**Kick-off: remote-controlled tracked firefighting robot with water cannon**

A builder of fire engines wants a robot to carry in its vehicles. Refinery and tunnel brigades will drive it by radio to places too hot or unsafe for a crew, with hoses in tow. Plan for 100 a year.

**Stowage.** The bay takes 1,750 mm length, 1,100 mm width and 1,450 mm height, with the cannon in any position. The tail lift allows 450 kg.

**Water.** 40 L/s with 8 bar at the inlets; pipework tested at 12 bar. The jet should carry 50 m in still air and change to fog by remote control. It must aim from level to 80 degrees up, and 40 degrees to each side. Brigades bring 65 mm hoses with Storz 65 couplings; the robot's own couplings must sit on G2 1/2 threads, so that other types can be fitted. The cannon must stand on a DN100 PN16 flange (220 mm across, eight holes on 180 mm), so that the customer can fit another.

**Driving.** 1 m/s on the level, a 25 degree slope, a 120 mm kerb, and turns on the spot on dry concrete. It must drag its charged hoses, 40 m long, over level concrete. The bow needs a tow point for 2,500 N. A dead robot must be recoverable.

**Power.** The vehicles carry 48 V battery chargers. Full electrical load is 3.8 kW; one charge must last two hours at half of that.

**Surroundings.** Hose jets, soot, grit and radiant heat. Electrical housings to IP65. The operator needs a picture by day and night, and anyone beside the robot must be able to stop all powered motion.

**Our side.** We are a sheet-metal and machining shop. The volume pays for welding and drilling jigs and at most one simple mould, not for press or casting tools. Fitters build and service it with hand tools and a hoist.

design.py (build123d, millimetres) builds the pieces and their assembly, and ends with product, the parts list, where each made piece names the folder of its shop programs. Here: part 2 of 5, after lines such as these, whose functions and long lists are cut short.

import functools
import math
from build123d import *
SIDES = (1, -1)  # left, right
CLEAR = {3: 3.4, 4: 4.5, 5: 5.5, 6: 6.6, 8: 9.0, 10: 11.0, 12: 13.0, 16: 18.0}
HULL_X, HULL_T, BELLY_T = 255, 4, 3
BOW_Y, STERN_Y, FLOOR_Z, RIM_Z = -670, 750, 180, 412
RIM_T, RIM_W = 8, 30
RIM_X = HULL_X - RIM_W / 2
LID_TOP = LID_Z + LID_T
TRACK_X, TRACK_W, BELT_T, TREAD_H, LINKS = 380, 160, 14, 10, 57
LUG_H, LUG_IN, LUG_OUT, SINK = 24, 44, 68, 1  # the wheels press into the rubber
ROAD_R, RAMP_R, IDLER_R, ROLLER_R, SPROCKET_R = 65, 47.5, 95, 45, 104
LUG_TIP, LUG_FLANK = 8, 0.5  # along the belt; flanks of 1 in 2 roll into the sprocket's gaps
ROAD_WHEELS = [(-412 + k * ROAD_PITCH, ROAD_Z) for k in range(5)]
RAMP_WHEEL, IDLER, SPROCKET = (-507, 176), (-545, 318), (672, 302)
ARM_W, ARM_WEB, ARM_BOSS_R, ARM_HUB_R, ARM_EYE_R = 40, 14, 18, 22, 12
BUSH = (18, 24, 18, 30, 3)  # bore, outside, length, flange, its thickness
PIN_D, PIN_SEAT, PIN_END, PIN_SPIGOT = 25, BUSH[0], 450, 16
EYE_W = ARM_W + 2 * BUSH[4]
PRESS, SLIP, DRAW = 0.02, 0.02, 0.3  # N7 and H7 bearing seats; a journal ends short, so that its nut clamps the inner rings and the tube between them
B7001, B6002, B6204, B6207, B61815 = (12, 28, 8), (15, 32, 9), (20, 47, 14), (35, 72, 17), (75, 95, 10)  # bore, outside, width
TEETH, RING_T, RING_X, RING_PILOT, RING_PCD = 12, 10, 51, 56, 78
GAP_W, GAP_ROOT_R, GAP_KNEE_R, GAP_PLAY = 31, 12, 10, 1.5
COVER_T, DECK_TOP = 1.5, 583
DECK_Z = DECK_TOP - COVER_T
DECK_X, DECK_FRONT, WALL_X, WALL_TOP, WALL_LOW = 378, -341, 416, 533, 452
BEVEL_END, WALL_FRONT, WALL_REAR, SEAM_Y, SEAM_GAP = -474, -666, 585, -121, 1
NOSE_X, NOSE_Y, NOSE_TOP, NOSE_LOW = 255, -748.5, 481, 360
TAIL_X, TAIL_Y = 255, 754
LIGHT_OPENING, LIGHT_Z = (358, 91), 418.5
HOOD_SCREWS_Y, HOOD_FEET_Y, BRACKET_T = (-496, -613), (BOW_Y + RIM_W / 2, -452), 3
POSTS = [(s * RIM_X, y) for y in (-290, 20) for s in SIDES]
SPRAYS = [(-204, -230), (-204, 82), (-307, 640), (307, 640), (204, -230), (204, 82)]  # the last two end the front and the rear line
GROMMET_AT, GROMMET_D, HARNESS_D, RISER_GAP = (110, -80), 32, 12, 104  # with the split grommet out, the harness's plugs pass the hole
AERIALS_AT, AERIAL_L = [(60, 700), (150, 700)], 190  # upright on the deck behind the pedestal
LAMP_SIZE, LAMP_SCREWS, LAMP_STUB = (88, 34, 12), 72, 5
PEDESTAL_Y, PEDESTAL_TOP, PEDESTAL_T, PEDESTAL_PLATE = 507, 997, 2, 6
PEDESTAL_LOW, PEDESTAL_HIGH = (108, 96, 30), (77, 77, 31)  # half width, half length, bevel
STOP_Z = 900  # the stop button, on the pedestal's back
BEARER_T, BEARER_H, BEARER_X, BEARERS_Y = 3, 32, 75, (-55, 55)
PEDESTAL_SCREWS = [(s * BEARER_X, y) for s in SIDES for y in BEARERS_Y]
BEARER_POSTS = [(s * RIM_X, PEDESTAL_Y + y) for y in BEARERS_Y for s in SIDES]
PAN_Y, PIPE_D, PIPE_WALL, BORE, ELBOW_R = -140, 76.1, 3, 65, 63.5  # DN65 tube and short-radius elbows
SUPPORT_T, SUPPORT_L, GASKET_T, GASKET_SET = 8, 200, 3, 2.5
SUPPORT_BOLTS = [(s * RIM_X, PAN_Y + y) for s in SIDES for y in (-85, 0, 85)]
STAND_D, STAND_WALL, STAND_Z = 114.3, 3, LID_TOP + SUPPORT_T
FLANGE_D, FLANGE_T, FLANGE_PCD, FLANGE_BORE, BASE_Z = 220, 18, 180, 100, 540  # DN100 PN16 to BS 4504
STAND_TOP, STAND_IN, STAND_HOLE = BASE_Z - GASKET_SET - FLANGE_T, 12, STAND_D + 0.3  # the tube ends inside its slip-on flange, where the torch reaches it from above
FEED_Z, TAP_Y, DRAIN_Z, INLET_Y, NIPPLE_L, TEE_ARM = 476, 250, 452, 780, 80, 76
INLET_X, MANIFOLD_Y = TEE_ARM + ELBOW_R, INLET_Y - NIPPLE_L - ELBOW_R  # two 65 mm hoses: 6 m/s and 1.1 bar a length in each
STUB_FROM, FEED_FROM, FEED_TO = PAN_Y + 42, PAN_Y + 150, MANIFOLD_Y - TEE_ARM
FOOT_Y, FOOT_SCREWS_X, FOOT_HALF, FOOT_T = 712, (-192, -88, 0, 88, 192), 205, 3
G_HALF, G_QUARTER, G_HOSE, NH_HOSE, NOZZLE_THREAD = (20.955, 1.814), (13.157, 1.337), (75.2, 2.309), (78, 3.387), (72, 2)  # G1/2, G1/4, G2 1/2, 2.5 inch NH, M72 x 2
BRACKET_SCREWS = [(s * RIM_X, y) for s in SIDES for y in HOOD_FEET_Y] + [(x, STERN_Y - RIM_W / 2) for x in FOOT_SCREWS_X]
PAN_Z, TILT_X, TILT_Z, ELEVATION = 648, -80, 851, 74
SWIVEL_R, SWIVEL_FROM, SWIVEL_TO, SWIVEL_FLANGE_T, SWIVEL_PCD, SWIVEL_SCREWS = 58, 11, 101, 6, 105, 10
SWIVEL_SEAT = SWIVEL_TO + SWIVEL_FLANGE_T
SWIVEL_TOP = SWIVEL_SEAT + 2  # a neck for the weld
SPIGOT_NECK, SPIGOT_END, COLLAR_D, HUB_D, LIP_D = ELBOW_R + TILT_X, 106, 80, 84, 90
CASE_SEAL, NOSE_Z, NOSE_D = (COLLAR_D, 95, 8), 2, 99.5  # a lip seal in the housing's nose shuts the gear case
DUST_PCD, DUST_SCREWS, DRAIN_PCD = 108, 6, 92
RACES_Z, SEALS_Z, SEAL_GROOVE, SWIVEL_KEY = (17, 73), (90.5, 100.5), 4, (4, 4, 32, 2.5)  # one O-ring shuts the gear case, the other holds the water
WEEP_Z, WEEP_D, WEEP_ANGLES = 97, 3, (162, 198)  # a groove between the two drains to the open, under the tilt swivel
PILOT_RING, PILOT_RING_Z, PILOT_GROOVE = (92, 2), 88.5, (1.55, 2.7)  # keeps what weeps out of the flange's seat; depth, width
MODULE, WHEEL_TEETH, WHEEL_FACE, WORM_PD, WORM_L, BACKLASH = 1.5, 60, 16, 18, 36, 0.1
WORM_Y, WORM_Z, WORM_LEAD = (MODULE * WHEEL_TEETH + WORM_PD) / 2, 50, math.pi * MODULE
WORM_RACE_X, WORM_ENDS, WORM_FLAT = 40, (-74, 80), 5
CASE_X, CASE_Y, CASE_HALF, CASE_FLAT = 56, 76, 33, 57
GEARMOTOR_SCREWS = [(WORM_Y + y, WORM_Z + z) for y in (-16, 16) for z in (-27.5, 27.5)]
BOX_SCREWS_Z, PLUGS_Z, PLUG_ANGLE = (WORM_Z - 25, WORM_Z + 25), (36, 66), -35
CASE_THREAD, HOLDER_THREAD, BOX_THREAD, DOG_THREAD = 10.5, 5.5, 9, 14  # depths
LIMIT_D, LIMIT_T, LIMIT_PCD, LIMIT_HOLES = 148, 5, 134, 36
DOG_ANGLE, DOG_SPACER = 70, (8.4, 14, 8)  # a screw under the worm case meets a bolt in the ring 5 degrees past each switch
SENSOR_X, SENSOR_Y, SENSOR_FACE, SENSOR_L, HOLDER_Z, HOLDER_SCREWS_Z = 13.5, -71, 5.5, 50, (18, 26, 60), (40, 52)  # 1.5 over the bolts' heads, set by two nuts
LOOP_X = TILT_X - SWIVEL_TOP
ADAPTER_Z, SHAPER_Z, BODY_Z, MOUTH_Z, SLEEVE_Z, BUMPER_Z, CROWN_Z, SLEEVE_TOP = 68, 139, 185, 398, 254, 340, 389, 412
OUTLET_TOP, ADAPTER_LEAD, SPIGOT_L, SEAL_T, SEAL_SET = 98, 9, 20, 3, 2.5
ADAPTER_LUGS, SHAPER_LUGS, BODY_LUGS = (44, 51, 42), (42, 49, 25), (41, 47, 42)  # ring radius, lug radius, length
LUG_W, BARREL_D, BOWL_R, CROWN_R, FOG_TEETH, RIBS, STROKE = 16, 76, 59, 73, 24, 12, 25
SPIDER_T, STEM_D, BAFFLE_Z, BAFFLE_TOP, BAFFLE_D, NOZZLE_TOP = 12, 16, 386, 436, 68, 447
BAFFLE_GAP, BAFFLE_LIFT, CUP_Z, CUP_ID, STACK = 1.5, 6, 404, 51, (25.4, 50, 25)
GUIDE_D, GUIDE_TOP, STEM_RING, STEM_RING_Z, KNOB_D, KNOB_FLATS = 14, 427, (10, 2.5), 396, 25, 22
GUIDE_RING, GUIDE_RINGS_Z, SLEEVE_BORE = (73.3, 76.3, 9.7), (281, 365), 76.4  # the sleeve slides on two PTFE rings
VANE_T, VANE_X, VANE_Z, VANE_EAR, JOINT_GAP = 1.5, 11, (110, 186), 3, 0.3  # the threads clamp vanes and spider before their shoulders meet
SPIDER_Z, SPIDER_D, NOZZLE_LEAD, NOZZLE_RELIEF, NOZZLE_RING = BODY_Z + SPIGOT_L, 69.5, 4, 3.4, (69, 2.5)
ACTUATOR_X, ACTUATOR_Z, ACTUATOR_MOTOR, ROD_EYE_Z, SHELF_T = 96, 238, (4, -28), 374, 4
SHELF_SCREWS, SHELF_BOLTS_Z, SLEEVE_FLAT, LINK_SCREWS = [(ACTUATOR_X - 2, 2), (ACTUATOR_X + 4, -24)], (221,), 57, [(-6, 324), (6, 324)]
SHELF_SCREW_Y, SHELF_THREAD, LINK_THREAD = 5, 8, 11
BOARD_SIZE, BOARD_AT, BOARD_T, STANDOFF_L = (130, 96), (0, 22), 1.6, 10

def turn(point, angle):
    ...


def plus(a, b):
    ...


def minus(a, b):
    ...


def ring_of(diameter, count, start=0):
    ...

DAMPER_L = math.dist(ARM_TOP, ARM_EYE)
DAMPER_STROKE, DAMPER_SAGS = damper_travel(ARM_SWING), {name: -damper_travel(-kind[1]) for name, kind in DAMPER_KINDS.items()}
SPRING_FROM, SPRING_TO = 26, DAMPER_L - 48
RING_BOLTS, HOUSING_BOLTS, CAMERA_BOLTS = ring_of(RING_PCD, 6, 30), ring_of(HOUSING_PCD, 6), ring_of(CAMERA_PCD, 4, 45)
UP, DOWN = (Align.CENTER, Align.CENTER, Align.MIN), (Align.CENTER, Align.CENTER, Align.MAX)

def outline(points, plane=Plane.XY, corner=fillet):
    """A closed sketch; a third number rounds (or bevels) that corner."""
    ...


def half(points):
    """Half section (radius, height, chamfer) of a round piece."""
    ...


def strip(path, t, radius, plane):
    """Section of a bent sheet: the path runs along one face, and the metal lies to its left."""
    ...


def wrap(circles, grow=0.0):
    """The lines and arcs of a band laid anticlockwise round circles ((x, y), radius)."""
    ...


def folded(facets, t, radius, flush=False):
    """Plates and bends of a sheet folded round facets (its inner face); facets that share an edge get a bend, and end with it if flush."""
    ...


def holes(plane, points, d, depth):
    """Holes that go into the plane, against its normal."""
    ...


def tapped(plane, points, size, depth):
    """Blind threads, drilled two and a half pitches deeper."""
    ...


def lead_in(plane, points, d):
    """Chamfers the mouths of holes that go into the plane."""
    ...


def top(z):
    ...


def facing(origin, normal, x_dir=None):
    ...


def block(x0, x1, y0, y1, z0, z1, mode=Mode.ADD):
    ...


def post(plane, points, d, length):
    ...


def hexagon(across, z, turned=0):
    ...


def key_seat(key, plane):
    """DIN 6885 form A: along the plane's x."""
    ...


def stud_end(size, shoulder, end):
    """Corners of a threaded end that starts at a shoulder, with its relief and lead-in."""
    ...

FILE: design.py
def make_sprocket_ring():  # a lug's tip swings clear in the round pocket, and the pocket's mouth drives on the lug's root
    tip, rim = SPROCKET_R - LUG_H, SPROCKET_R + 2
    knee = tip + ((GAP_W - LUG_TIP) / 2 - GAP_PLAY) / LUG_FLANK
    flank = [(tip - 2, GAP_W / 2, GAP_ROOT_R), (knee, GAP_W / 2, GAP_KNEE_R), (rim, GAP_W / 2 + (rim - knee) * LUG_FLANK, 0)]
    gap = flank + [(x, -y, r) for x, y, r in flank[::-1]]
    with BuildPart() as part:
        Cylinder(SPROCKET_R, RING_T, align=UP)
        for k in range(TEETH):  # gaps for the track's lugs
            extrude(outline([(*turn(p, 360 * k / TEETH), p[2]) for p in gap]), RING_T, mode=Mode.SUBTRACT)
        holes(top(RING_T), [(0, 0)], RING_PILOT, RING_T)
        holes(top(RING_T), RING_BOLTS, CLEAR[8], RING_T)
    return part.part


END_WASHER_T = 6


def make_end_washer():
    with BuildPart() as part:
        Cylinder(26, END_WASHER_T, align=UP)
        holes(top(END_WASHER_T), [(0, 0)], CLEAR[12], END_WASHER_T)
    return part.part


# ---------------------------------------------------------------- cover

def both(points):
    return [points, [(-x, y, z) for x, y, z in points]]


DECK_CORNER, BEVEL_CORNER, NOSE_CORNER = (DECK_X, DECK_FRONT, DECK_Z), (WALL_X, BEVEL_END, WALL_TOP), (NOSE_X, NOSE_Y, NOSE_TOP)
WING_NORMAL = (Vector(NOSE_CORNER) - Vector(DECK_CORNER)).cross(Vector(BEVEL_CORNER) - Vector(DECK_CORNER)).normalized()
WALL_CORNER = (WALL_X, WALL_FRONT, WALL_TOP - WING_NORMAL.Y / WING_NORMAL.Z * (WALL_FRONT - BEVEL_END))
BEVEL_NORMAL = Vector(DECK_Z - WALL_TOP, 0, WALL_X - DECK_X).normalized()
HOOD_SLOPE = (DECK_Z - NOSE_TOP) / (DECK_FRONT - NOSE_Y)
HOOD_NORMAL = Vector(0, -HOOD_SLOPE, 1).normalized()
DECK_REAR = WALL_REAR + (WALL_X - DECK_X) * (TAIL_Y - WALL_REAR) / (WALL_X - TAIL_X)
WELD_GAP = 0.2


def hood_z(y):
    return DECK_Z + HOOD_SLOPE * (y - DECK_FRONT)


def on_sheet(point, normal, along, s):
    """A plane on the outer face of the cover, on side s."""
    flip = lambda v: Vector(s * v.X, v.Y, v.Z)
    return Plane(origin=flip(Vector(point) + normal * COVER_T), z_dir=flip(normal), x_dir=flip(along - normal * along.dot(normal)))


WING_LAMP = (354, -592)
WING_LAMP_Z = DECK_Z - (WING_NORMAL.X * (WING_LAMP[0] - DECK_X) + WING_NORMAL.Y * (WING_LAMP[1] - DECK_FRONT)) / WING_NORMAL.Z
WING_LAMPS = [on_sheet((*WING_LAMP, WING_LAMP_Z), WING_NORMAL, Vector(NOSE_CORNER) - Vector(DECK_CORNER), s) for s in SIDES]
SIDE_LAMPS = [on_sheet((DECK_X + 0.4 * (WALL_X - DECK_X), -62, DECK_Z - 0.4 * (DECK_Z - WALL_TOP)), BEVEL_NORMAL, Vector(0, 1, 0), s) for s in SIDES]
HOOD_SCREWS = [on_sheet((RIM_X, y, hood_z(y)), HOOD_NORMAL, Vector(1, 0, 0), s) for s in SIDES for y in HOOD_SCREWS_Y]
LAMP_HOLES = [(-LAMP_SCREWS / 2, 0), (LAMP_SCREWS / 2, 0)]


def lamp_holes(planes):
    for plane in planes:
        holes(plane.offset(1), LAMP_HOLES, 2.7, 4)
        holes(plane.offset(1), [(0, 0)], 8, 4)


def deck_holes(keep):
    holes(top(DECK_TOP), [(0, PAN_Y)], RISER_GAP, COVER_T)
    holes(top(DECK_TOP), [p for p in POSTS + BEARER_POSTS if keep(p[1])], CLEAR[6], COVER_T)
    holes(top(DECK_TOP), [p for p in SPRAYS if keep(p[1])], 13.5, COVER_T)


def make_front_deck():
    y = SEAM_Y - SEAM_GAP / 2
    deck = [(DECK_X, y, DECK_Z), DECK_CORNER, (-DECK_X, DECK_FRONT, DECK_Z), (-DECK_X, y, DECK_Z)]
    bevel = [(DECK_X, y, DECK_Z), (WALL_X, y, WALL_TOP), BEVEL_CORNER, DECK_CORNER]
    wall = [(WALL_X, y, WALL_TOP), (WALL_X, y, WALL_LOW), (WALL_X, WALL_FRONT, WALL_LOW), WALL_CORNER, BEVEL_CORNER]
    with BuildPart() as part:
        add(folded([deck, *both(bevel), *both(wall)], COVER_T, 2))
        block(-RISER_GAP / 2, RISER_GAP / 2, PAN_Y, SEAM_Y, DECK_Z, DECK_TOP, Mode.SUBTRACT)
        deck_holes(lambda at: at < SEAM_Y)
    return part.part


def make_hood():
    hood = [DECK_CORNER, NOSE_CORNER, (-NOSE_X, NOSE_Y, NOSE_TOP), (-DECK_X, DECK_FRONT, DECK_Z)]
    with BuildPart() as part:
        add(folded([hood, *both([DECK_CORNER, BEVEL_CORNER, WALL_CORNER, NOSE_CORNER])], COVER_T, 2))
        lamp_holes(WING_LAMPS)
        for plane in HOOD_SCREWS:
            holes(plane.offset(1), [(0, 0)], 8, 4)
    return part.part


def make_nose():
    face = [NOSE_CORNER, (NOSE_X, NOSE_Y, NOSE_LOW), (-NOSE_X, NOSE_Y, NOSE_LOW), (-NOSE_X, NOSE_Y, NOSE_TOP)]
    with BuildPart() as part:
        add(folded([face, *both([NOSE_CORNER, WALL_CORNER, (WALL_X, WALL_FRONT, WALL_LOW), (NOSE_X, NOSE_Y, NOSE_LOW)])], COVER_T, 2, flush=True))
        with BuildSketch(Plane.XZ.offset(-NOSE_Y)):
            with Locations((0, LIGHT_Z)):
                RectangleRounded(*LIGHT_OPENING, 2)
        extrude(amount=COVER_T, mode=Mode.SUBTRACT)
    return part.part


def make_rear_deck():
    y = SEAM_Y + SEAM_GAP / 2
    edge = [(DECK_X, y, DECK_Z), (DECK_X, DECK_REAR, DECK_Z), (TAIL_X, TAIL_Y, DECK_Z)]
    bevel = [edge[0], (WALL_X, y, WALL_TOP), (WALL_X, WALL_REAR, WALL_TOP), edge[1]]
    wall = [(WALL_X, y, WALL_TOP), (WALL_X, y, WALL_LOW), (WALL_X, WALL_REAR, WALL_LOW), (WALL_X, WALL_REAR, WALL_TOP)]
    with BuildPart() as part:
        add(folded([edge + both(edge)[1][::-1], *both(bevel), *both(wall)], COVER_T, 2))
        deck_holes(lambda at: at > SEAM_Y)
        lamp_holes(SIDE_LAMPS)
        holes(top(DECK_TOP), [GROMMET_AT], GROMMET_D, COVER_T)
        holes(top(DECK_TOP), AERIALS_AT, 16.5, COVER_T)
        holes(top(DECK_TOP), [(0, PEDESTAL_Y)], 80, COVER_T)  # for the camera's lead and screws
        holes(top(DECK_TOP), [plus((0, PEDESTAL_Y), p) for p in PEDESTAL_SCREWS], CLEAR[6], COVER_T)
    return part.part


def make_tail():
    edge = [(TAIL_X, TAIL_Y, DECK_Z), (TAIL_X, TAIL_Y, WALL_LOW)]
    cheek = [*edge, (WALL_X, WALL_REAR, WALL_LOW), (WALL_X, WALL_REAR, WALL_TOP), (DECK_X, DECK_REAR, DECK_Z)]
    with BuildPart() as part:
        add(folded([edge + both(edge)[1][::-1], *both(cheek)], COVER_T, 2))
        with BuildSketch(Plane.XZ.offset(-TAIL_Y - COVER_T)):
            with Locations(*[(s * INLET_X, FEED_Z - 30) for s in SIDES]):
                SlotCenterToCenter(60, PIPE_D + 8, rotation=90)
        extrude(amount=COVER_T, mode=Mode.SUBTRACT)
    return part.part


def make_hood_bracket():
    front, rear = HOOD_FEET_Y
    under = lambda y: (y, hood_z(y) - BRACKET_T * math.hypot(1, HOOD_SLOPE))
    path = [(front - 13, LID_TOP), (front + 21, LID_TOP), under(front + 21), under(rear - 21), (rear - 21, LID_TOP), (rear + 13, LID_TOP)]
    with BuildPart() as part:
        extrude(strip(path, BRACKET_T, BRACKET_T, Plane.YZ), RIM_W / 2, both=True)
        holes(top(LID_TOP + BRACKET_T), [(0, y) for y in HOOD_FEET_Y], CLEAR[6], BRACKET_T)
        for y in HOOD_SCREWS_Y:
            holes(facing((0, y, hood_z(y)), HOOD_NORMAL).offset(1), [(0, 0)], 8.7, BRACKET_T + 2)
    return part.part


POST_L, POST_AF, POST_STUD, POST_THREAD = DECK_Z - LID_TOP, 17, 14, 14


def hexagon_post(length):
    with BuildPart() as part:
        extrude(hexagon(POST_AF, 0), length)
        revolve(half([(0, 0), *stud_end(8, 0, -POST_STUD)]))
        tapped(top(length), [(0, 0)], 6, POST_THREAD)
    return part.part


def make_cover_post():
    return hexagon_post(POST_L)


def make_bearer_post():
    return hexagon_post(POST_L - BEARER_T)


def make_deck_bearer():  # takes the pedestal's load from the thin deck to the posts
    with BuildPart() as part:
        extrude(strip([(22, -BEARER_H), (22, 0), (-14, 0)], BEARER_T, 1.5 * BEARER_T, Plane.YZ), HULL_X, both=True)
        holes(top(0), [(s * x, 0) for s in SIDES for x in (BEARER_X, RIM_X)], CLEAR[6], BEARER_T)
    return part.part


def octagon(size, grow=0.0):
    x, y, c = size[0] + grow, size[1] + grow, size[2] + grow * (2 - math.sqrt(2))
    return [(c - x, -y), (x - c, -y), (x, c - y), (x, y - c), (x - c, y), (c - x, y), (-x, y - c), (-x, c - y)]


PEDESTAL_H = PEDESTAL_TOP - DECK_TOP - 2 * PEDESTAL_PLATE


def make_pedestal_half():
    low, high = [(*p, 0) for p in octagon(PEDESTAL_LOW)], [(*p, PEDESTAL_H - WELD_GAP) for p in octagon(PEDESTAL_HIGH)]
    with BuildPart() as part:
        add(folded([[low[k], low[k + 1], high[k + 1], high[k]] for k in (-1, 0, 1, 2)], PEDESTAL_T, PEDESTAL_T))
    return part.part


PEDESTAL_LEAN, STOP_H = (PEDESTAL_LOW[1] - PEDESTAL_HIGH[1]) / (PEDESTAL_H - WELD_GAP), STOP_Z - DECK_TOP - PEDESTAL_PLATE
STOP_FACE = facing((0, PEDESTAL_LEAN * STOP_H - PEDESTAL_LOW[1], STOP_H), (0, -1, PEDESTAL_LEAN)).offset(PEDESTAL_T)


def make_rear_pedestal_half():
    with BuildPart() as part:
        add(make_pedestal_half())
        holes(STOP_FACE.offset(1), [(0, 0)], 22.5, PEDESTAL_T + 2)  # for the stop button
    return part.part


def make_pedestal_foot():
    with BuildPart() as part:
        extrude(outline([(*p, 4) for p in octagon(PEDESTAL_LOW, PEDESTAL_T)]), PEDESTAL_PLATE)
        holes(top(PEDESTAL_PLATE), [(0, 0)], 130, PEDESTAL_PLATE)
        holes(top(PEDESTAL_PLATE), PEDESTAL_SCREWS, 6, PEDESTAL_PLATE)
    return part.part


def make_pedestal_cap():
    with BuildPart() as part:
        extrude(outline([(*p, 4) for p in octagon(PEDESTAL_HIGH, PEDESTAL_T)]), PEDESTAL_PLATE)
        holes(top(PEDESTAL_PLATE), [(0, 0)], 36, PEDESTAL_PLATE)
        holes(top(PEDESTAL_PLATE), CAMERA_BOLTS, CLEAR[6], PEDESTAL_PLATE)
    return part.part


# ---------------------------------------------------------------- feed pipe and monitor stand

def make_support_plate():
    with BuildPart() as part:
        with BuildSketch():
            RectangleRounded(2 * HULL_X, SUPPORT_L, 10)
            with Locations(*[(s * 180, 0) for s in SIDES]):
                RectangleRounded(86, 90, 20, mode=Mode.SUBTRACT)
        extrude(amount=SUPPORT_T)
        holes(top(SUPPORT_T), [minus(p, (0, PAN_Y)) for p in SUPPORT_BOLTS], CLEAR[8], SUPPORT_T)
    return part.part


STAND_H, TAP_HOLE, TAP_D, TAP_L, TAP_THREAD, TAP_CORE = STAND_TOP + STAND_IN - STAND_Z, 27, 26.8, 30, 16, 19.2


def make_stand_tube():
    with BuildPart() as part:
        Cylinder(STAND_D / 2, STAND_H, align=UP)
        holes(top(STAND_H), [(0, 0)], STAND_D - 2 * STAND_WALL, STAND_H)
        holes(facing((0, STAND_D / 2, FEED_Z - STAND_Z), (0, 1, 0)), [(0, 0)], PIPE_D - 2 * PIPE_WALL, STAND_D / 2)
        holes(facing((0, -STAND_D / 2, DRAIN_Z - STAND_Z), (0, -1, 0)), [(0, 0)], TAP_HOLE, STAND_D / 2)
    return part.part


FLANGE_BOLTS = ring_of(FLANGE_PCD, 8, 22.5)


def pipe_flange(bore, hole):
    with BuildPart() as part:
        revolve(half([(bore / 2, 0), (FLANGE_D / 2, 0, 1), (FLANGE_D / 2, FLANGE_T, 1), (bore / 2, FLANGE_T)]))
        holes(top(FLANGE_T), FLANGE_BOLTS, hole, FLANGE_T)
    return part.part


def make_stand_flange():
    return pipe_flange(STAND_HOLE, 16)


def make_base_flange():
    return pipe_flange(FLANGE_BORE, CLEAR[16])


def make_flange_gasket():
    with BuildPart() as part:
        Cylinder(FLANGE_D / 2 - 2, GASKET_T, align=UP)
        holes(top(GASKET_T), [(0, 0)], STAND_HOLE, GASKET_T)
        holes(top(GASKET_T), FLANGE_BOLTS, CLEAR[16], GASKET_T)
    return part.part


STUB_L = FEED_FROM - STUB_FROM


def make_feed_stub():  # coped to sit on the stand tube
    with BuildPart() as part:
        add(make_ring(PIPE_D - 2 * PIPE_WALL, PIPE_D, STUB_L))
        holes(facing((0, PIPE_D, PAN_Y - STUB_FROM), (0, 1, 0)), [(0, 0)], STAND_D + WELD_GAP, 2 * PIPE_D)
    return part.part


def make_feed_pipe():
    with BuildPart() as part:
        Cylinder(PIPE_D / 2, FEED_TO - FEED_FROM, align=UP)
        holes(top(FEED_TO - FEED_FROM), [(0, 0)], PIPE_D - 2 * PIPE_WALL, FEED_TO - FEED_FROM)
        holes(facing((-PIPE_D / 2, 0, TAP_Y - FEED_FROM), (-1, 0, 0)), [(0, 0)], TAP_HOLE, PIPE_D / 2)
    return part.part


def make_pipe_socket():
    with BuildPart() as part:
        revolve(half([(G_HALF[0] / 2, TAP_L), (TAP_D / 2, TAP_L, 0.5), (TAP_D / 2, 0, 0.5), (TAP_CORE / 2, 0), (TAP_CORE / 2, TAP_L - TAP_THREAD), (G_HALF[0] / 2, TAP_L - TAP_THREAD)]))  # G1/2
    return part.part


HOSE_THREAD_L, HOSE_RELIEF = 21, 6


def hose_nipple(size, length):
    """A weld end, a relief and a male hose thread."""
    root, start = size[0] / 2 - 0.7 * size[1], length - HOSE_THREAD_L
    with BuildPart() as part:
        revolve(half([(PIPE_D / 2 - PIPE_WALL, 0), (PIPE_D / 2, 0), (PIPE_D / 2, start - HOSE_RELIEF), (root, start - HOSE_RELIEF), (root, start), (size[0] / 2, start),
                      (size[0] / 2, length, 0.6 * size[1]), (BORE / 2, length), (BORE / 2, 6)]))
    return part.part


def make_inlet_nipple():
    return hose_nipple(G_HOSE, NIPPLE_L)  # G2 1/2


def make_pipe_foot():
    with BuildPart() as part:
        extrude(strip([(FOOT_Y, FEED_Z + 50), (FOOT_Y, LID_TOP), (STERN_Y - 2, LID_TOP)], FOOT_T, FOOT_T, Plane.YZ), FOOT_HALF, both=True)
        holes(Plane.XZ.offset(-FOOT_Y), [(s * INLET_X, FEED_Z) for s in SIDES], PIPE_D + 0.2, FOOT_T)
        holes(top(LID_TOP + FOOT_T), BRACKET_SCREWS[4:], CLEAR[6], FOOT_T)
    return part.part


# ---------------------------------------------------------------- monitor

CONE_H = PAN_Z + SPIGOT_NECK - BASE_Z - FLANGE_T


def make_riser_cone():
    with BuildPart() as part:
        revolve(half([(FLANGE_BORE / 2, 0), (FLANGE_BORE / 2 + 4, 0), (PIPE_D / 2, CONE_H), (34, CONE_H)]))
    return part.part


CLIP_Z, CLIP_T, SPIGOT_RING = RACES_Z[1] + B61815[2], 2.5, (70, 3)

def make_swivel_spigot():  # journal and collar are ground after welding
    r = B61815[0] / 2
    with BuildPart() as part:
        revolve(half([(BORE / 2, SPIGOT_NECK), (PIPE_D / 2, SPIGOT_NECK), (PIPE_D / 2, 0), (COLLAR_D / 2, 0), (COLLAR_D / 2, RACES_Z[0], 0.8), (r, RACES_Z[0]),
                      (r, CLIP_Z), (36, CLIP_Z), (36, CLIP_Z + CLIP_T + 0.15), (r, CLIP_Z + CLIP_T + 0.15),  # DIN 471 groove
                      *[p for z in SEALS_Z for p in ((r, z), (35.1, z), (35.1, z + SEAL_GROOVE), (r, z + SEAL_GROOVE))], (r, SPIGOT_END, 0.5), (BORE / 2, SPIGOT_END, 0.5)]))
        extrude(key_seat(SWIVEL_KEY, facing((r - SWIVEL_KEY[3], 0, WORM_Z), (1, 0, 0), (0, 0, 1))), SWIVEL_KEY[1], mode=Mode.SUBTRACT)
    return part.part


DUST_BOLTS = ring_of(DUST_PCD, DUST_SCREWS)


def make_limit_ring():
    with BuildPart() as part:
        Cylinder(LIMIT_D / 2, LIMIT_T, align=UP)
        holes(top(LIMIT_T), [(0, 0)], PIPE_D + 0.3, LIMIT_T)
        holes(top(LIMIT_T), ring_of(LIMIT_PCD, LIMIT_HOLES), 6.2, LIMIT_T)
        holes(top(LIMIT_T), DUST_BOLTS, 5, LIMIT_T)
        holes(top(LIMIT_T), ring_of(DRAIN_PCD, DUST_SCREWS, 30), 6, LIMIT_T)  # drains
    return part.part


DUST_T = SWIVEL_FROM - 0.5


def make_dust_ring():  # stands on the limit ring round the housing's nose, and keeps jets and grit off the lip seal
    with BuildPart() as part:
        revolve(half([(DUST_PCD - SWIVEL_R, 0), (SWIVEL_R, 0, 0.5), (SWIVEL_R, DUST_T, 0.5), (DUST_PCD - SWIVEL_R, DUST_T, 0.5)]))
        holes(top(DUST_T), DUST_BOLTS, 4, DUST_T)
    return part.part


SWIVEL_BOLTS, RACE_SEAT, WORM_SEAT = ring_of(SWIVEL_PCD, SWIVEL_SCREWS), B61815[1] + SLIP, B7001[1] + SLIP  # the outer rings slide down their long bores
DOG_AT, CASE_FOOT = turn((LIMIT_PCD / 2, 0), DOG_ANGLE), facing((0, 0, WORM_Z - CASE_HALF), (0, 0, -1))
MOTOR_FACE = facing((-CASE_X, 0, 0), (-1, 0, 0), (0, 1, 0))  # its second axis runs against z
PLUG_FACES = [facing((*turn((SWIVEL_R, 0), PLUG_ANGLE), z), (*turn((1, 0), PLUG_ANGLE), 0), (0, 0, 1)) for z in PLUGS_Z]
WEEP_FACES = [facing((*turn((SWIVEL_R, 0), a), WEEP_Z), (*turn((1, 0), a), 0), (0, 0, 1)) for a in WEEP_ANGLES]


def barrel_outline():
    """The round housing, with a flat for the sensors' holder."""
    with BuildSketch() as sketch:
        Circle(SWIVEL_R)
        with Locations((0, -CASE_FLAT - 10)):
            Rectangle(2 * SWIVEL_R, 20, mode=Mode.SUBTRACT)
    return sketch.sketch


def worm_case_outline():
    with BuildSketch() as sketch:
        add(barrel_outline())
        add(outline([(-CASE_X, 0), (CASE_X, 0), (CASE_X, CASE_Y), (-CASE_X, CASE_Y)]))
    return sketch.sketch


def make_swivel_housing():
    nose = facing((0, 0, NOSE_Z), (0, 0, -1))
    with BuildPart() as part:
        extrude(barrel_outline().moved(Pos(0, 0, SWIVEL_FROM)), SWIVEL_TO - SWIVEL_FROM)
        extrude(worm_case_outline().moved(Pos(0, 0, WORM_Z)), CASE_HALF, both=True)
        post(top(NOSE_Z), [(0, 0)], NOSE_D, SWIVEL_FROM - NOSE_Z)
        holes(top(SWIVEL_TO), [(0, 0)], RACE_SEAT, SWIVEL_TO - RACES_Z[0])
        holes(top(SWIVEL_TO), [(0, 0)], LIP_D, SWIVEL_TO)
        holes(nose, [(0, 0)], *CASE_SEAL[1:])
        lead_in(top(SWIVEL_TO), [(0, 0)], RACE_SEAT)
        lead_in(nose, [(0, 0)], CASE_SEAL[1])
        tapped(CASE_FOOT, [(DOG_AT[0], -DOG_AT[1])], 8, DOG_THREAD)
        tapped(top(SWIVEL_TO), SWIVEL_BOLTS, 5, CASE_THREAD)
        holes(MOTOR_FACE, [(WORM_Y, -WORM_Z)], WORM_SEAT, CASE_X + WORM_RACE_X + B7001[2])
        holes(MOTOR_FACE, [(WORM_Y, -WORM_Z)], 22, 2 * CASE_X)
        lead_in(MOTOR_FACE, [(WORM_Y, -WORM_Z)], WORM_SEAT)
        lead_in(Plane.YZ.offset(CASE_X), [(WORM_Y, WORM_Z)], 22)
        tapped(MOTOR_FACE, [(y, -z) for y, z in GEARMOTOR_SCREWS], 5, CASE_THREAD)
        tapped(Plane.XZ.offset(CASE_FLAT), [(0, z) for z in HOLDER_SCREWS_Z], 4, HOLDER_THREAD)
        tapped(facing((0, CASE_Y, 0), (0, 1, 0)), [(0, -z) for z in BOX_SCREWS_Z], 4, BOX_THREAD)
        for plane in PLUG_FACES:  # grease ports
            holes(plane.offset(1), [(0, 0)], 8, 13)
        for plane in WEEP_FACES:
            holes(plane.offset(1), [(0, 0)], WEEP_D + 1, 13)
    return part.part


SEAL_BORE, FLANGE_PILOT, PILOT_Z, SEAL_BORE_Z = B61815[0] + 0.24, B61815[1] - 0.06, CLIP_Z + 0.05, (CLIP_Z + 4, SPIGOT_END + 0.5)
WEEP_FLOOR, WEEP_HALF = SEAL_BORE / 2 + 2, 2


def flange_section(stock=0.0):
    """With stock on seal bore, pilot and face, which are finished after welding."""
    seal, pilot, face = SEAL_BORE / 2 - stock, FLANGE_PILOT / 2 + stock, SWIVEL_TO - stock
    floor, ring_end = FLANGE_PILOT / 2 - PILOT_GROOVE[0], PILOT_RING_Z + PILOT_GROOVE[1]
    ring = [(pilot, PILOT_RING_Z), (floor, PILOT_RING_Z), (floor, ring_end), (pilot, ring_end)]
    weep = [(seal, WEEP_Z + WEEP_HALF, 0.4 + stock), (WEEP_FLOOR, WEEP_Z + WEEP_HALF), (WEEP_FLOOR, WEEP_Z - WEEP_HALF), (seal, WEEP_Z - WEEP_HALF, 0.4 + stock)]
    return [(45, PILOT_Z), (pilot, PILOT_Z, 0.5 + stock), *ring, (pilot, face), (SWIVEL_R, face, 0.5 + stock), (SWIVEL_R, SWIVEL_SEAT, 0.5), (PIPE_D / 2 + 3, SWIVEL_SEAT),
            (PIPE_D / 2 + 3, SWIVEL_TOP), (PIPE_D / 2 - 4, SWIVEL_TOP), (PIPE_D / 2 - 4, SEAL_BORE_Z[1]), (seal, SEAL_BORE_Z[1]), *weep, (seal, SEAL_BORE_Z[0], 1 + stock), (45, SEAL_BORE_Z[0])]


def make_swivel_flange():
    with BuildPart() as part:
        revolve(half(flange_section()))
        holes(top(SWIVEL_SEAT), SWIVEL_BOLTS, CLEAR[5], SWIVEL_FLANGE_T)
        for plane in WEEP_FACES:
            holes(plane, [(0, 0)], WEEP_D, SWIVEL_R - WEEP_FLOOR + 1)
    return part.part


WHEEL_R, WHEEL_KEYWAY, WHEEL_HALF = MODULE * WHEEL_TEETH / 2, B61815[0] / 2 + 1.8, WORM_Z - RACES_Z[0] - B61815[2]
WHEEL_TIP, FLANK = WHEEL_R + 1.5 * MODULE, math.tan(math.radians(20))


def tooth_gap(z):
    """The section at height z of the gap that the worm's thread rolls out of the wheel, on +y."""
    def flank(side, u):  # u: from the worm's axis toward the wheel's
        r = math.hypot(u, z)
        x = side * (WORM_LEAD / 4 + BACKLASH / 2 + (WORM_PD / 2 - r) * FLANK) - WORM_LEAD * math.atan2(z, u) / math.tau
        slope, y = side * FLANK * u / r - WORM_LEAD * z / (math.tau * r * r), WORM_PD / 2 - u
        return turn((-y / slope, WHEEL_R + y), math.degrees((-y / slope - x) / WHEEL_R))
    root, rim = math.sqrt((WORM_PD / 2 + 1.3 * MODULE) ** 2 - z * z), WORM_Y - WHEEL_TIP - 0.05
    left, right = ([flank(side, u) for u in (root, (root + rim) / 2, rim)] for side in (-1, 1))
    with BuildSketch(top(z)) as sketch:
        with BuildLine():
            ThreePointArc(*right)
            Line(right[2], left[2])
            ThreePointArc(*left[::-1])
            Line(left[0], right[0])
        make_face()
    return sketch.sketch


def make_worm_wheel():  # its throat wraps the worm over 100 degrees, so that they touch along a line
    bore, face = B61815[0] / 2 + 0.04, WHEEL_FACE / 2
    gap = Solid.make_loft([tooth_gap(k * (face + 0.05) / 3).wire() for k in range(-3, 4)])
    with BuildPart() as part:
        revolve(half([(bore, -WHEEL_HALF, 0.5), (HUB_D / 2, -WHEEL_HALF, 0.5), (HUB_D / 2, -face), (WHEEL_TIP, -face), (WHEEL_TIP, face), (HUB_D / 2, face), (HUB_D / 2, WHEEL_HALF, 0.5), (bore, WHEEL_HALF, 0.5)]))
        Torus(WORM_Y, WORM_PD / 2 - MODULE, mode=Mode.SUBTRACT)
        with PolarLocations(0, WHEEL_TEETH, 180 / WHEEL_TEETH):
            add(gap, mode=Mode.SUBTRACT)
        block(0, WHEEL_KEYWAY, -SWIVEL_KEY[0] / 2, SWIVEL_KEY[0] / 2, -WHEEL_HALF, WHEEL_HALF, Mode.SUBTRACT)
    return part.part


WORM_ROOT, WORM_TIP, WORM_NECK, WORM_RUN_OUT, FLAT_L = WORM_PD / 2 - 1.25 * MODULE, WORM_PD / 2 + MODULE, 6.8, 2.2, 17
WORM_GAP = WORM_LEAD / 2 - 2.5 * MODULE * FLANK  # at the root
WORM_BLANK = [(0, WORM_ENDS[0]), (B7001[0] / 2, WORM_ENDS[0], 0.8), (B7001[0] / 2, -WORM_RACE_X), (WORM_NECK, -WORM_RACE_X), (WORM_NECK, -WORM_L / 2 - WORM_RUN_OUT), (WORM_TIP, 1.5 - WORM_L / 2),
              (WORM_TIP, WORM_L / 2 - 1.5), (WORM_NECK, WORM_L / 2 + WORM_RUN_OUT), (WORM_NECK, WORM_RACE_X), (B7001[0] / 2, WORM_RACE_X), (B7001[0] / 2, WORM_ENDS[1], 0.8), (0, WORM_ENDS[1])]


def make_worm():  # single start, right-handed
    wide = WORM_GAP / 2 + (WORM_TIP + 0.3 - WORM_ROOT) * FLANK
    groove = outline([(WORM_ROOT, -WORM_GAP / 2), (WORM_TIP + 0.3, -wide), (WORM_TIP + 0.3, wide), (WORM_ROOT, WORM_GAP / 2)], Plane.XZ)
    one_turn = Solid.sweep(groove.face(), Wire([Edge.make_helix(WORM_LEAD, WORM_LEAD, WORM_PD / 2)]), is_frenet=True)
    with BuildPart() as part:
        revolve(half(WORM_BLANK))
        for k in range(-5, 5):
            add(one_turn.moved(Pos(0, 0, k * WORM_LEAD)), mode=Mode.SUBTRACT)
        block(WORM_FLAT, 8, -8, 8, WORM_ENDS[0], WORM_ENDS[0] + FLAT_L, Mode.SUBTRACT)
        block(WORM_FLAT, 8, -8, 8, WORM_ENDS[1] - FLAT_L - 5, WORM_ENDS[1], Mode.SUBTRACT)
    return part.part


HOLDER_HALF, HOLDER_BASE, HOLDER_OUT, SENSOR_HOLE = 25, 4, SENSOR_Y - 11, 12.2


def holder_outline():
    low, shelf, high = HOLDER_Z
    return outline([(-CASE_FLAT, low), (-CASE_FLAT, high), (-CASE_FLAT - HOLDER_BASE, high), (-CASE_FLAT - HOLDER_BASE, shelf), (HOLDER_OUT, shelf), (HOLDER_OUT, low)], Plane.YZ)


def make_sensor_holder():
    with BuildPart() as part:
        extrude(holder_outline(), HOLDER_HALF, both=True)
        holes(top(HOLDER_Z[1]), [(s * SENSOR_X, SENSOR_Y) for s in SIDES], SENSOR_HOLE, HOLDER_Z[1] - HOLDER_Z[0])
        holes(Plane.XZ.offset(CASE_FLAT + HOLDER_BASE), [(0, z) for z in HOLDER_SCREWS_Z], CLEAR[4], HOLDER_BASE)
    return part.part


def make_loop_pipe():
    with BuildPart() as part:
        Cylinder(PIPE_D / 2, -LOOP_X - ELBOW_R, align=UP)
        holes(top(-LOOP_X - ELBOW_R), [(0, 0)], PIPE_D - 2 * PIPE_WALL, -LOOP_X - ELBOW_R)
    return part.part


def make_outlet_nipple():
    return hose_nipple(NH_HOSE, OUTLET_TOP - ELBOW_R)  # 2.5 inch NH


# ---------------------------------------------------------------- nozzle

def lug_outline(lugs, z, count, wide=LUG_W):
    """A ring with spanner lugs, the first on +x."""
    ring, lug, _ = lugs
    with BuildSketch(top(z)) as sketch:
        Circle(ring)
        with PolarLocations(lug / 2 - 0.5, count):
            Rectangle(lug - 1, wide)
        fillet([v for v in sketch.vertices() if abs(math.hypot(v.X, v.Y) - ring) < 0.01 and min(abs(abs(turn((v.X, v.Y), 360 * k / count)[1]) - wide / 2) for k in range(count)) < 0.01], 5.5)
    return sketch.sketch


def male_end(shoulder):
    """M72 x 2 with its relief, up to the bore."""
    r = NOZZLE_THREAD[0] / 2
    return [(r - 1.4, shoulder - JOINT_GAP), (r - 1.4, shoulder + NOZZLE_RELIEF), (r, shoulder + NOZZLE_RELIEF), (r, shoulder + SPIGOT_L, 1.2), (BORE / 2, shoulder + SPIGOT_L)]


def female_end(size, mouth, lead, seat):
    """From the seat down to the mouth: a relief, the thread, and a plain lead, in which an O-ring can seal."""
    r = size[0] / 2
    return [(r + 0.3, seat), (r + 0.3, seat - 3 * size[1]), (r, seat - 3 * size[1]), (r, mouth + lead), (r + 0.6, mouth + lead), (r + 0.6, mouth, 0.5)]


ADAPTER_SEAT, SHAPER_SEAT, BODY_SEAT = OUTLET_TOP + SEAL_SET, SHAPER_Z + SPIGOT_L + VANE_EAR, SPIDER_Z + SPIDER_T


def adapter_section(lug):
    length = ADAPTER_LUGS[2]
    return [(BORE / 2, ADAPTER_SEAT), *female_end(NH_HOSE, ADAPTER_Z, ADAPTER_LEAD, ADAPTER_SEAT), (lug, ADAPTER_Z), (lug, ADAPTER_Z + length), (38, ADAPTER_Z + length),
            *[p for z in (119, 128) for p in ((38, z), (37, z), (37, z + 3), (38, z + 3))], (38, SHAPER_Z - JOINT_GAP), *male_end(SHAPER_Z)]


def shaper_section(lug):
    ring, _, length = SHAPER_LUGS
    return [(BORE / 2, SHAPER_SEAT), *female_end(NOZZLE_THREAD, SHAPER_Z, NOZZLE_LEAD, SHAPER_SEAT), (lug, SHAPER_Z), (lug, SHAPER_Z + length), (ring - 0.5, SHAPER_Z + length), (37.5, BODY_Z - JOINT_GAP), *male_end(BODY_Z)]


BARREL_RING, BARREL_RING_Z, BAND_R, BAND_TOP = (71, 3), 350, 40, 243


def body_section(lug):
    r, length = BARREL_D / 2, BODY_LUGS[2]
    groove = lambda z, floor, width: [(r, z), (floor, z), (floor, z + width), (r, z + width)]
    low, high = (groove(z - 0.05, GUIDE_RING[0] / 2, GUIDE_RING[2] + 0.1) for z in GUIDE_RINGS_Z)
    return [(BORE / 2, BODY_SEAT), (SPIDER_D / 2 + 0.15, BODY_SEAT), (SPIDER_D / 2 + 0.15, SPIDER_Z), *female_end(NOZZLE_THREAD, BODY_Z, NOZZLE_LEAD, SPIDER_Z), (lug, BODY_Z), (lug, BODY_Z + length), (BAND_R, BODY_Z + length),
            (BAND_R, BAND_TOP, 0.5), (r, BAND_TOP), *low, *groove(BARREL_RING_Z, r - 2.3, 4), *high, (r, MOUTH_Z, 1), (BORE / 2, MOUTH_Z, 1.5)]


def lugged(section, lugs, z, count, wide=LUG_W):
    with BuildPart() as part:
        revolve(half(section(lugs[1] + 2)))
        with BuildSketch(top(z)):
            Circle(lugs[1] + 5)
            add(lug_outline(lugs, 0, count, wide), mode=Mode.SUBTRACT)
        extrude(amount=lugs[2], mode=Mode.SUBTRACT)
    return part.part


def make_nozzle_adapter():
    return lugged(adapter_section, ADAPTER_LUGS, ADAPTER_Z, 4)


def make_stream_shaper():
    return lugged(shaper_section, SHAPER_LUGS, SHAPER_Z, 4)


def vane(slotted_end):
    """Two pairs are slotted into each other: nine cells, over three times as long as wide, take the swirl out. Their ears lie on the adapter's end."""
    chord = lambda r: round(math.sqrt(r ** 2 - (VANE_X + VANE_T / 2) ** 2), 1)
    edge, ear, seat = chord(BORE / 2 - 0.3), chord(NOZZLE_THREAD[0] / 2 - 1.4), SHAPER_SEAT - VANE_EAR
    side = [(edge, VANE_Z[0]), (edge, seat), (ear, seat), (ear, SHAPER_SEAT), (edge, SHAPER_SEAT), (edge, VANE_Z[1])]
    with BuildPart() as part:
        extrude(outline(side + [(-x, z) for x, z in side[::-1]]), VANE_T)
        for s in SIDES:
            block(s * VANE_X - VANE_T / 2 - 0.1, s * VANE_X + VANE_T / 2 + 0.1, sum(VANE_Z) / 2, slotted_end, 0, VANE_T, Mode.SUBTRACT)
    return part.part


def make_lower_vane():
    return vane(VANE_Z[1])


def make_upper_vane():
    return vane(VANE_Z[0])


BODY_FLAT, BODY_LUG_W = BODY_LUGS[1] - 1, 20
SHELF_BOLTS = [(y, SHELF_BOLTS_Z[0]) for y in (-SHELF_SCREW_Y, SHELF_SCREW_Y)]


def make_nozzle_body():
    with BuildPart() as part:
        add(lugged(body_section, BODY_LUGS, BODY_Z, 2, BODY_LUG_W))
        tapped(Plane.YZ.offset(BODY_FLAT), SHELF_BOLTS, 5, SHELF_THREAD)
    return part.part


SPIDER_HUB, SPIDER_VANE, SPIDER_HOLE = 21, 5, 12.2


def spider_windows():
    with BuildSketch() as sketch:
        Circle(BORE / 2 - 0.5)
        Circle(SPIDER_HUB / 2, mode=Mode.SUBTRACT)
        with PolarLocations(BORE / 4, 3):
            Rectangle(BORE / 2, SPIDER_VANE, mode=Mode.SUBTRACT)
        fillet(sketch.vertices(), 4.5)
    return sketch.sketch


def make_spider():  # carries the stem and leaves three quarters of the bore open
    with BuildPart() as part:
        Cylinder(SPIDER_D / 2, SPIDER_T, align=UP)
        extrude(spider_windows(), SPIDER_T, mode=Mode.SUBTRACT)
        holes(top(SPIDER_T), [(0, 0)], SPIDER_HOLE, SPIDER_T)
    return part.part


STEM_FOOT, STEM_TOP, STEM_SOCKET, STEM_GROOVE = SPIDER_Z - 17, NOZZLE_TOP - 2, (5, 6), 3.4  # socket: across flats, depth
STACK_TOP, KNOB_FOOT = CUP_Z + STACK[2], CUP_Z + BAFFLE_LIFT


def make_baffle_stem():  # a key in its end holds it while the knob or the nut is turned
    guide, floor = GUIDE_D / 2 - 0.05, STEM_RING[0] / 2
    with BuildPart() as part:
        revolve(half([*stud_end(12, BODY_SEAT - 3, STEM_FOOT)[::-1], (6, BODY_SEAT - 3), (6, BODY_SEAT), (STEM_D / 2, BODY_SEAT), (STEM_D / 2, BAFFLE_Z), (guide, BAFFLE_Z),
                      (guide, STEM_RING_Z), (floor, STEM_RING_Z), (floor, STEM_RING_Z + STEM_GROOVE), (guide, STEM_RING_Z + STEM_GROOVE), (guide, GUIDE_TOP, 0.5), *stud_end(10, GUIDE_TOP, STEM_TOP)]))
        extrude(hexagon(STEM_SOCKET[0], STEM_TOP), -STEM_SOCKET[1], mode=Mode.SUBTRACT)
        holes(top(STEM_TOP), [(0, 0)], STEM_SOCKET[0], STEM_SOCKET[1] + 2)
    return part.part


def make_baffle():  # a cup that slides on the stem and holds the springs
    with BuildPart() as part:
        revolve(half([(GUIDE_D / 2, BAFFLE_Z, 0.5), (10, BAFFLE_Z), (BAFFLE_D / 2, MOUTH_Z + BAFFLE_GAP), (BAFFLE_D / 2, BAFFLE_TOP, 2), (CUP_ID / 2, BAFFLE_TOP, 0.5), (CUP_ID / 2, CUP_Z), (GUIDE_D / 2, CUP_Z, 0.5)]))
    return part.part


KNOB_SECTION = [(GUIDE_D / 2 + 0.25, KNOB_FOOT), (STACK[0] / 2 - 0.25, KNOB_FOOT, 1), (STACK[0] / 2 - 0.25, STACK_TOP), (CUP_ID / 2 - 0.2, STACK_TOP, 0.5), (CUP_ID / 2 - 0.2, BAFFLE_TOP, 0.5),
                (KNOB_D / 2, BAFFLE_TOP), (KNOB_D / 2, NOZZLE_TOP, 1.5), (5, NOZZLE_TOP), (5, GUIDE_TOP), (GUIDE_D / 2 + 0.25, GUIDE_TOP)]


def make_baffle_knob():  # screwed home on the stem's shoulder, it loads the springs; its foot guides them and ends the baffle's lift
    with BuildPart() as part:
        revolve(half(KNOB_SECTION))
        for s in SIDES:  # spanner flats
            block(s * KNOB_FLATS / 2, s * KNOB_D, -KNOB_D, KNOB_D, BAFFLE_TOP, NOZZLE_TOP, Mode.SUBTRACT)
    return part.part


SLEEVE_SECTION = [(SLEEVE_BORE / 2, SLEEVE_Z, 1), (44.5, SLEEVE_Z, 1.5), (44.5, 291), (BOWL_R, 309), (BOWL_R, CROWN_Z), (CROWN_R, CROWN_Z, 1), (CROWN_R, SLEEVE_TOP, 1),
                  (63, SLEEVE_TOP), (63, 405), (40, 396), (40, 380), (SLEEVE_BORE / 2, 376)]  # 1,390 mm2 round the baffle; the small step keeps the jet's thrust on the sleeve under 300 N
BOWL_BLENDS = {2: 10, 3: 25}  # corner of the section: radius


def sleeve_section():
    with BuildSketch() as sketch:
        add(outline(SLEEVE_SECTION, corner=chamfer))
        for k, radius in BOWL_BLENDS.items():
            fillet(sketch.vertices().sort_by_distance((*SLEEVE_SECTION[k], 0))[0], radius)
    return Plane.XZ * sketch.sketch


FOG_SLOT, FOG_DEPTH, SLEEVE_FLAT_Z = 8, 5, (300, 338)


def make_pattern_sleeve():
    with BuildPart() as part:
        revolve(sleeve_section())
        with BuildSketch(top(SLEEVE_TOP)):
            with PolarLocations(CROWN_R - 5, FOG_TEETH):
                Rectangle(16, FOG_SLOT)
        extrude(amount=-FOG_DEPTH, mode=Mode.SUBTRACT)
        block(SLEEVE_FLAT, BOWL_R + 1, -20, 20, *SLEEVE_FLAT_Z, Mode.SUBTRACT)
        tapped(Plane.YZ.offset(SLEEVE_FLAT), LINK_SCREWS, 5, LINK_THREAD)
    return part.part


BUMPER_H = CROWN_Z - BUMPER_Z


def make_bumper():
    with BuildPart() as part:
        with BuildSketch():
            Circle(BOWL_R + 6)
            with PolarLocations(BOWL_R + 6, RIBS, 180 / RIBS):
                RectangleRounded(14, 18, 4)
        extrude(amount=BUMPER_H)
        revolve(half([(0, 0), (BOWL_R + 4, 0), (CROWN_R + 2, 14), (CROWN_R + 2, BUMPER_H), (0, BUMPER_H)]), mode=Mode.INTERSECT)
        holes(top(BUMPER_H), [(0, 0)], 2 * BOWL_R - 0.6, BUMPER_H)
    return part.part


def make_actuator_shelf():
    x, z = BODY_FLAT, ACTUATOR_Z
    with BuildPart() as part:
        extrude(strip([(ACTUATOR_X + 16, z), (x, z), (x, z - 30)], SHELF_T, SHELF_T, Plane.XZ.offset(-14)), 48)
        holes(Plane.YZ.offset(x + SHELF_T), SHELF_BOLTS, CLEAR[5], SHELF_T)
        holes(top(z), SHELF_SCREWS, CLEAR[4], SHELF_T)
    return part.part


LINK_X, LINK_HALF = ACTUATOR_X - 9, 13
LINK_LINE = [(SLEEVE_FLAT, 315), (LINK_X - 9, 315), (LINK_X - 9, 334, 4), (LINK_X, 343), (LINK_X, ROD_EYE_Z + 10), (LINK_X - 11, ROD_EYE_Z + 10), (LINK_X - 11, 336, 3.5), (SLEEVE_FLAT, 336)]


def make_sleeve_link():
    with BuildPart() as part:
        extrude(outline(LINK_LINE, Plane.XZ), LINK_HALF, both=True)
        holes(Plane.YZ.offset(LINK_X - 9), LINK_SCREWS, CLEAR[5], LINK_X)
        holes(Plane.YZ.offset(LINK_X - 9), LINK_SCREWS, 10, 6)
        holes(Plane.YZ.offset(LINK_X), [(0, ROD_EYE_Z)], 6, 11)
    return part.part


# ---------------------------------------------------------------- standard parts

HEX = {4: (7, 2.8, 3.2), 5: (8, 3.5, 4.7), 6: (10, 4, 5.2), 8: (13, 5.3, 6.8), 10: (16, 6.4, 8.4), 12: (18, 7.5, 10.8), 16: (24, 10, 14.8)}  # across flats, head, nut
CAP = {3: (5.5, 2.5), 4: (7, 3), 5: (8.5, 4), 6: (10, 5), 8: (13, 6)}  # head, socket


@functools.cache
def make_cap_screw(d, length):  # ISO 4762
    with BuildPart() as part:
        revolve(half([(0, -length), (d / 2, -length, 0.5), (d / 2, 0), (CAP[d][0] / 2, 0), (CAP[d][0] / 2, d, d / 12), (0, d)]))
        extrude(hexagon(CAP[d][1], d), -0.55 * d, mode=Mode.SUBTRACT)
    return part.part


@functools.cache
def make_button_screw(d, length):  # ISO 7380
    r, h = {4: 3.8, 6: 5.25}[d], 0.55 * d
    with BuildPart() as part:
        revolve(half([(0, -length), (d / 2, -length, 0.5), (d / 2, 0), (r, 0), (r, 0.15 * h), (0.82 * r, 0.62 * h), (0.45 * r, h), (0, h)]))
        extrude(hexagon(0.64 * d, h), -0.6 * h, mode=Mode.SUBTRACT)
    return part.part


@functools.cache
def make_hex_bolt(d, length):  # ISO 4017
    with BuildPart() as part:
        revolve(half([(0, -length), (d / 2, -length, 0.6), (d / 2, 0), (0, 0)]))
        extrude(hexagon(HEX[d][0], 0), HEX[d][1])
    return part.part


WASHER = (10, 1)  # M5


def make_washer_screw(screw):  # with a captive washer
    with BuildPart() as part:
        add(screw.moved(Pos(0, 0, WASHER[1])))
        Cylinder(WASHER[0] / 2, WASHER[1], align=UP)
    return part.part


@functools.cache
def make_nut(d, across=None, height=None):  # ISO 4032, or a panel nut
    with BuildPart() as part:
        extrude(hexagon(across or HEX[d][0], 0), height or HEX[d][2])
        holes(top(height or HEX[d][2]), [(0, 0)], d, height or HEX[d][2])
    return part.part


def make_lock_nut(d):  # ISO 7040
    r, height = 0.47 * HEX[d][0], {6: 7, 12: 14.4, 16: 19.6}[d]
    with BuildPart() as part:
        add(make_nut(d))
        revolve(half([(d / 2, HEX[d][2]), (r, HEX[d][2]), (r, height, d / 10), (d / 2, height)]))
    return part.part


def make_set_screw(d, length):  # ISO 4026
    with BuildPart() as part:
        revolve(half([(0, -length), (d / 2, -length, 0.5), (d / 2, 0), (0, 0)]))
        extrude(hexagon(d / 2, 0), -d / 2, mode=Mode.SUBTRACT)
    return part.part


def make_tapping_screw():  # 3.5 x 13
    with BuildPart() as part:
        revolve(half([(0, -13), (1.75, -11), (1.75, 0), (3.4, 0), (3.4, 2.5, 1), (0, 2.5)]))
    return part.part


def make_clinch_nut():  # M6
    with BuildPart() as part:
        revolve(half([(3, -0.9), (4.35, -0.9), (4.35, 0), (5.5, 0), (5.5, 4), (3, 4)]))
    return part.part


def make_standoff():
    with BuildPart() as part:
        extrude(hexagon(5.5, 0), STANDOFF_L)
        post(top(-6), [(0, 0)], 3, 6)
        holes(top(STANDOFF_L), [(0, 0)], 3, 7)
    return part.part


def make_ring(bore, outside, width, edge=0):
    """Bearing rings, spacers, flat seals and shaft seals."""
    with BuildPart() as part:
        revolve(half([(bore / 2, 0, edge), (outside / 2, 0, edge), (outside / 2, width, edge), (bore / 2, width, edge)]))
    return part.part


def make_bearing(size):
    """Inner and outer ring."""
    bore, outside, width = size
    split = bore + (0.48 if size == B61815 else 0.32) * (outside - bore)
    return make_ring(bore, split, width, 0.3), make_ring(split + 0.6, outside, width, 0.3)


def make_split_ring(inside, outside, t, gap):
    """Circlips and guide rings."""
    with BuildPart() as part:
        add(make_ring(inside, outside, t))
        block(0, outside, -gap / 2, gap / 2, 0, t, Mode.SUBTRACT)
    return part.part


def make_o_ring(size):
    with BuildPart() as part:
        Torus((size[0] + size[1]) / 2, size[1] / 2)
    return part.part


def make_key(key):
    with BuildPart() as part:
        extrude(key_seat(key, Plane.XY), key[1])
    return part.part


def make_bush():
    bore, outside, length, flange, t = BUSH
    with BuildPart() as part:
        revolve(half([(bore / 2, t - length), (outside / 2, t - length, 0.5), (outside / 2, 0), (flange / 2, 0), (flange / 2, t), (bore / 2, t, 0.5)]))
    return part.part


CLEVIS_R, CLEVIS_GAP = 15, ARM_WEB / 2 + 0.25


def make_damper_pin():
    with BuildPart() as part:
        revolve(half([(0, -31), (4, -31, 0.6), (4, -CLEVIS_R - CLEVIS_GAP), (4.98, -CLEVIS_R - CLEVIS_GAP), (4.98, 0), (8, 0), (8, 7, 0.6), (0, 7)]))
        extrude(hexagon(5, 7), -4, mode=Mode.SUBTRACT)
    return part.part


def make_elbow(angle):
    """Starts at the origin along z and turns toward +x."""
    with BuildPart() as part:
        with BuildSketch():
            Circle(PIPE_D / 2)
            Circle(PIPE_D / 2 - PIPE_WALL, mode=Mode.SUBTRACT)
        revolve(axis=Axis((ELBOW_R, 0, 0), (0, 1, 0)), revolution_arc=angle)
    return part.part


def make_pipe_tee():  # the run lies along x, the branch on -y
    with BuildPart() as part:
        for d, mode in ((PIPE_D, Mode.ADD), (PIPE_D - 2 * PIPE_WALL, Mode.SUBTRACT)):
            Cylinder(d / 2, 2 * TEE_ARM, rotation=(0, 90, 0), mode=mode)
            Cylinder(d / 2 - 0.05, TEE_ARM, rotation=(90, 0, 0), align=UP, mode=mode)
    return part.part


# ---------------------------------------------------------------- bought units

TRACK_CIRCLES = [(SPROCKET, SPROCKET_R), (IDLER, IDLER_R), (RAMP_WHEEL, RAMP_R - SINK), (ROAD_WHEELS[0], ROAD_R - SINK), (ROAD_WHEELS[-1], ROAD_R - SINK)]


def track_links(shift=0.0):
    """A plane at each link on the belt's middle line, from the sprocket's top on: x along the belt, z outward."""
    edges = wrap(TRACK_CIRCLES, BELT_T / 2)
    whole, planes = sum(e.length for e in edges), []
    for k in range(LINKS):
        run = (k + shift) * whole / LINKS
        for edge in edges:
            if run <= edge.length:
                along = edge.tangent_at(run / edge.length)
                planes.append(Plane(origin=edge.position_at(run / edge.length), x_dir=along, z_dir=(along.Y, -along.X, 0)))
                break
            run -= edge.length
    return planes


def make_track():
    tread = [(-27, 76), (-9, 76), (17, 46), (17, 24), (27, 24), (27, 5), (-2, 5), (-2, 42)]
    flank = [(LUG_TIP / 2 + h * LUG_FLANK, h - LUG_H - BELT_T / 2) for h in (0, LUG_H + 3)]
    lug = flank + [(-x, z) for x, z in flank[::-1]]
    blocks = [Solid.extrude(outline([(x, s * y) for x, y in tread], top(-1)).face(), (0, 0, BELT_T + TREAD_H)) for s in SIDES]
    lugs = [Solid.extrude(outline(lug, Plane.XZ.offset(s * LUG_IN)).face(), (0, s * (LUG_IN - LUG_OUT), 0)) for s in SIDES]
    with BuildPart() as part:
        extrude(Face(Wire(wrap(TRACK_CIRCLES, BELT_T)), [Wire(wrap(TRACK_CIRCLES))]), TRACK_W / 2, both=True)
        add([shape.moved(Location(plane)) for shape, shift in zip(blocks, (0, 0.5)) for plane in track_links(shift)])
        extrude(Face(Wire(wrap(TRACK_CIRCLES, BELT_T + TREAD_H))), TRACK_W, both=True, mode=Mode.INTERSECT)
        add([shape.moved(Location(plane)) for shape in lugs for plane in track_links()])
    return part.part


DAMPER_END = SPRING_TO - DAMPER_STROKE
PISTON_Z = DAMPER_END - 8


def make_damper_body():
    with BuildPart() as part:
        revolve(half([(0, 10), (9, 10), (9, 18), (22, 18, 2), (22, SPRING_FROM), (13, SPRING_FROM), (13, DAMPER_END, 1), (5.05, DAMPER_END), (5.05, PISTON_Z), (10.05, PISTON_Z), (10.05, 30), (0, 30)]))
        post(Plane.YZ.offset(-EYE_W / 2), [(0, 0)], 28, EYE_W)
        holes(Plane.YZ.offset(EYE_W / 2), [(0, 0)], PIN_SEAT, EYE_W)
    return part.part

def make_damper_rod(sag):  # pushed in from its top-out stop by the robot's weight
    piston = PISTON_Z - sag
    with BuildPart() as part:
        revolve(half([(0, piston - 10), (10, piston - 10), (10, piston), (5, piston), (5, SPRING_TO), (22, SPRING_TO), (22, SPRING_TO + 5, 2), (0, SPRING_TO + 5)]))
        block(-CLEVIS_R, CLEVIS_R, -10, 10, SPRING_TO + 5, DAMPER_L)
        post(Plane.YZ.offset(-CLEVIS_R), [(0, DAMPER_L)], 20, 2 * CLEVIS_R)
        block(-CLEVIS_GAP, CLEVIS_GAP, -11, 11, SPRING_TO + 10, DAMPER_L + 11, Mode.SUBTRACT)
        holes(Plane.YZ.offset(CLEVIS_R), [(0, DAMPER_L)], 10, CLEVIS_R)
        holes(Plane.YZ.offset(0), [(0, DAMPER_L)], 8, CLEVIS_R)
    return part.part


def make_damper_spring(wire):
    return make_ring(44 - 2 * wire, 44, SPRING_TO - SPRING_FROM)


def make_baffle_spring():
    return make_ring(*STACK)
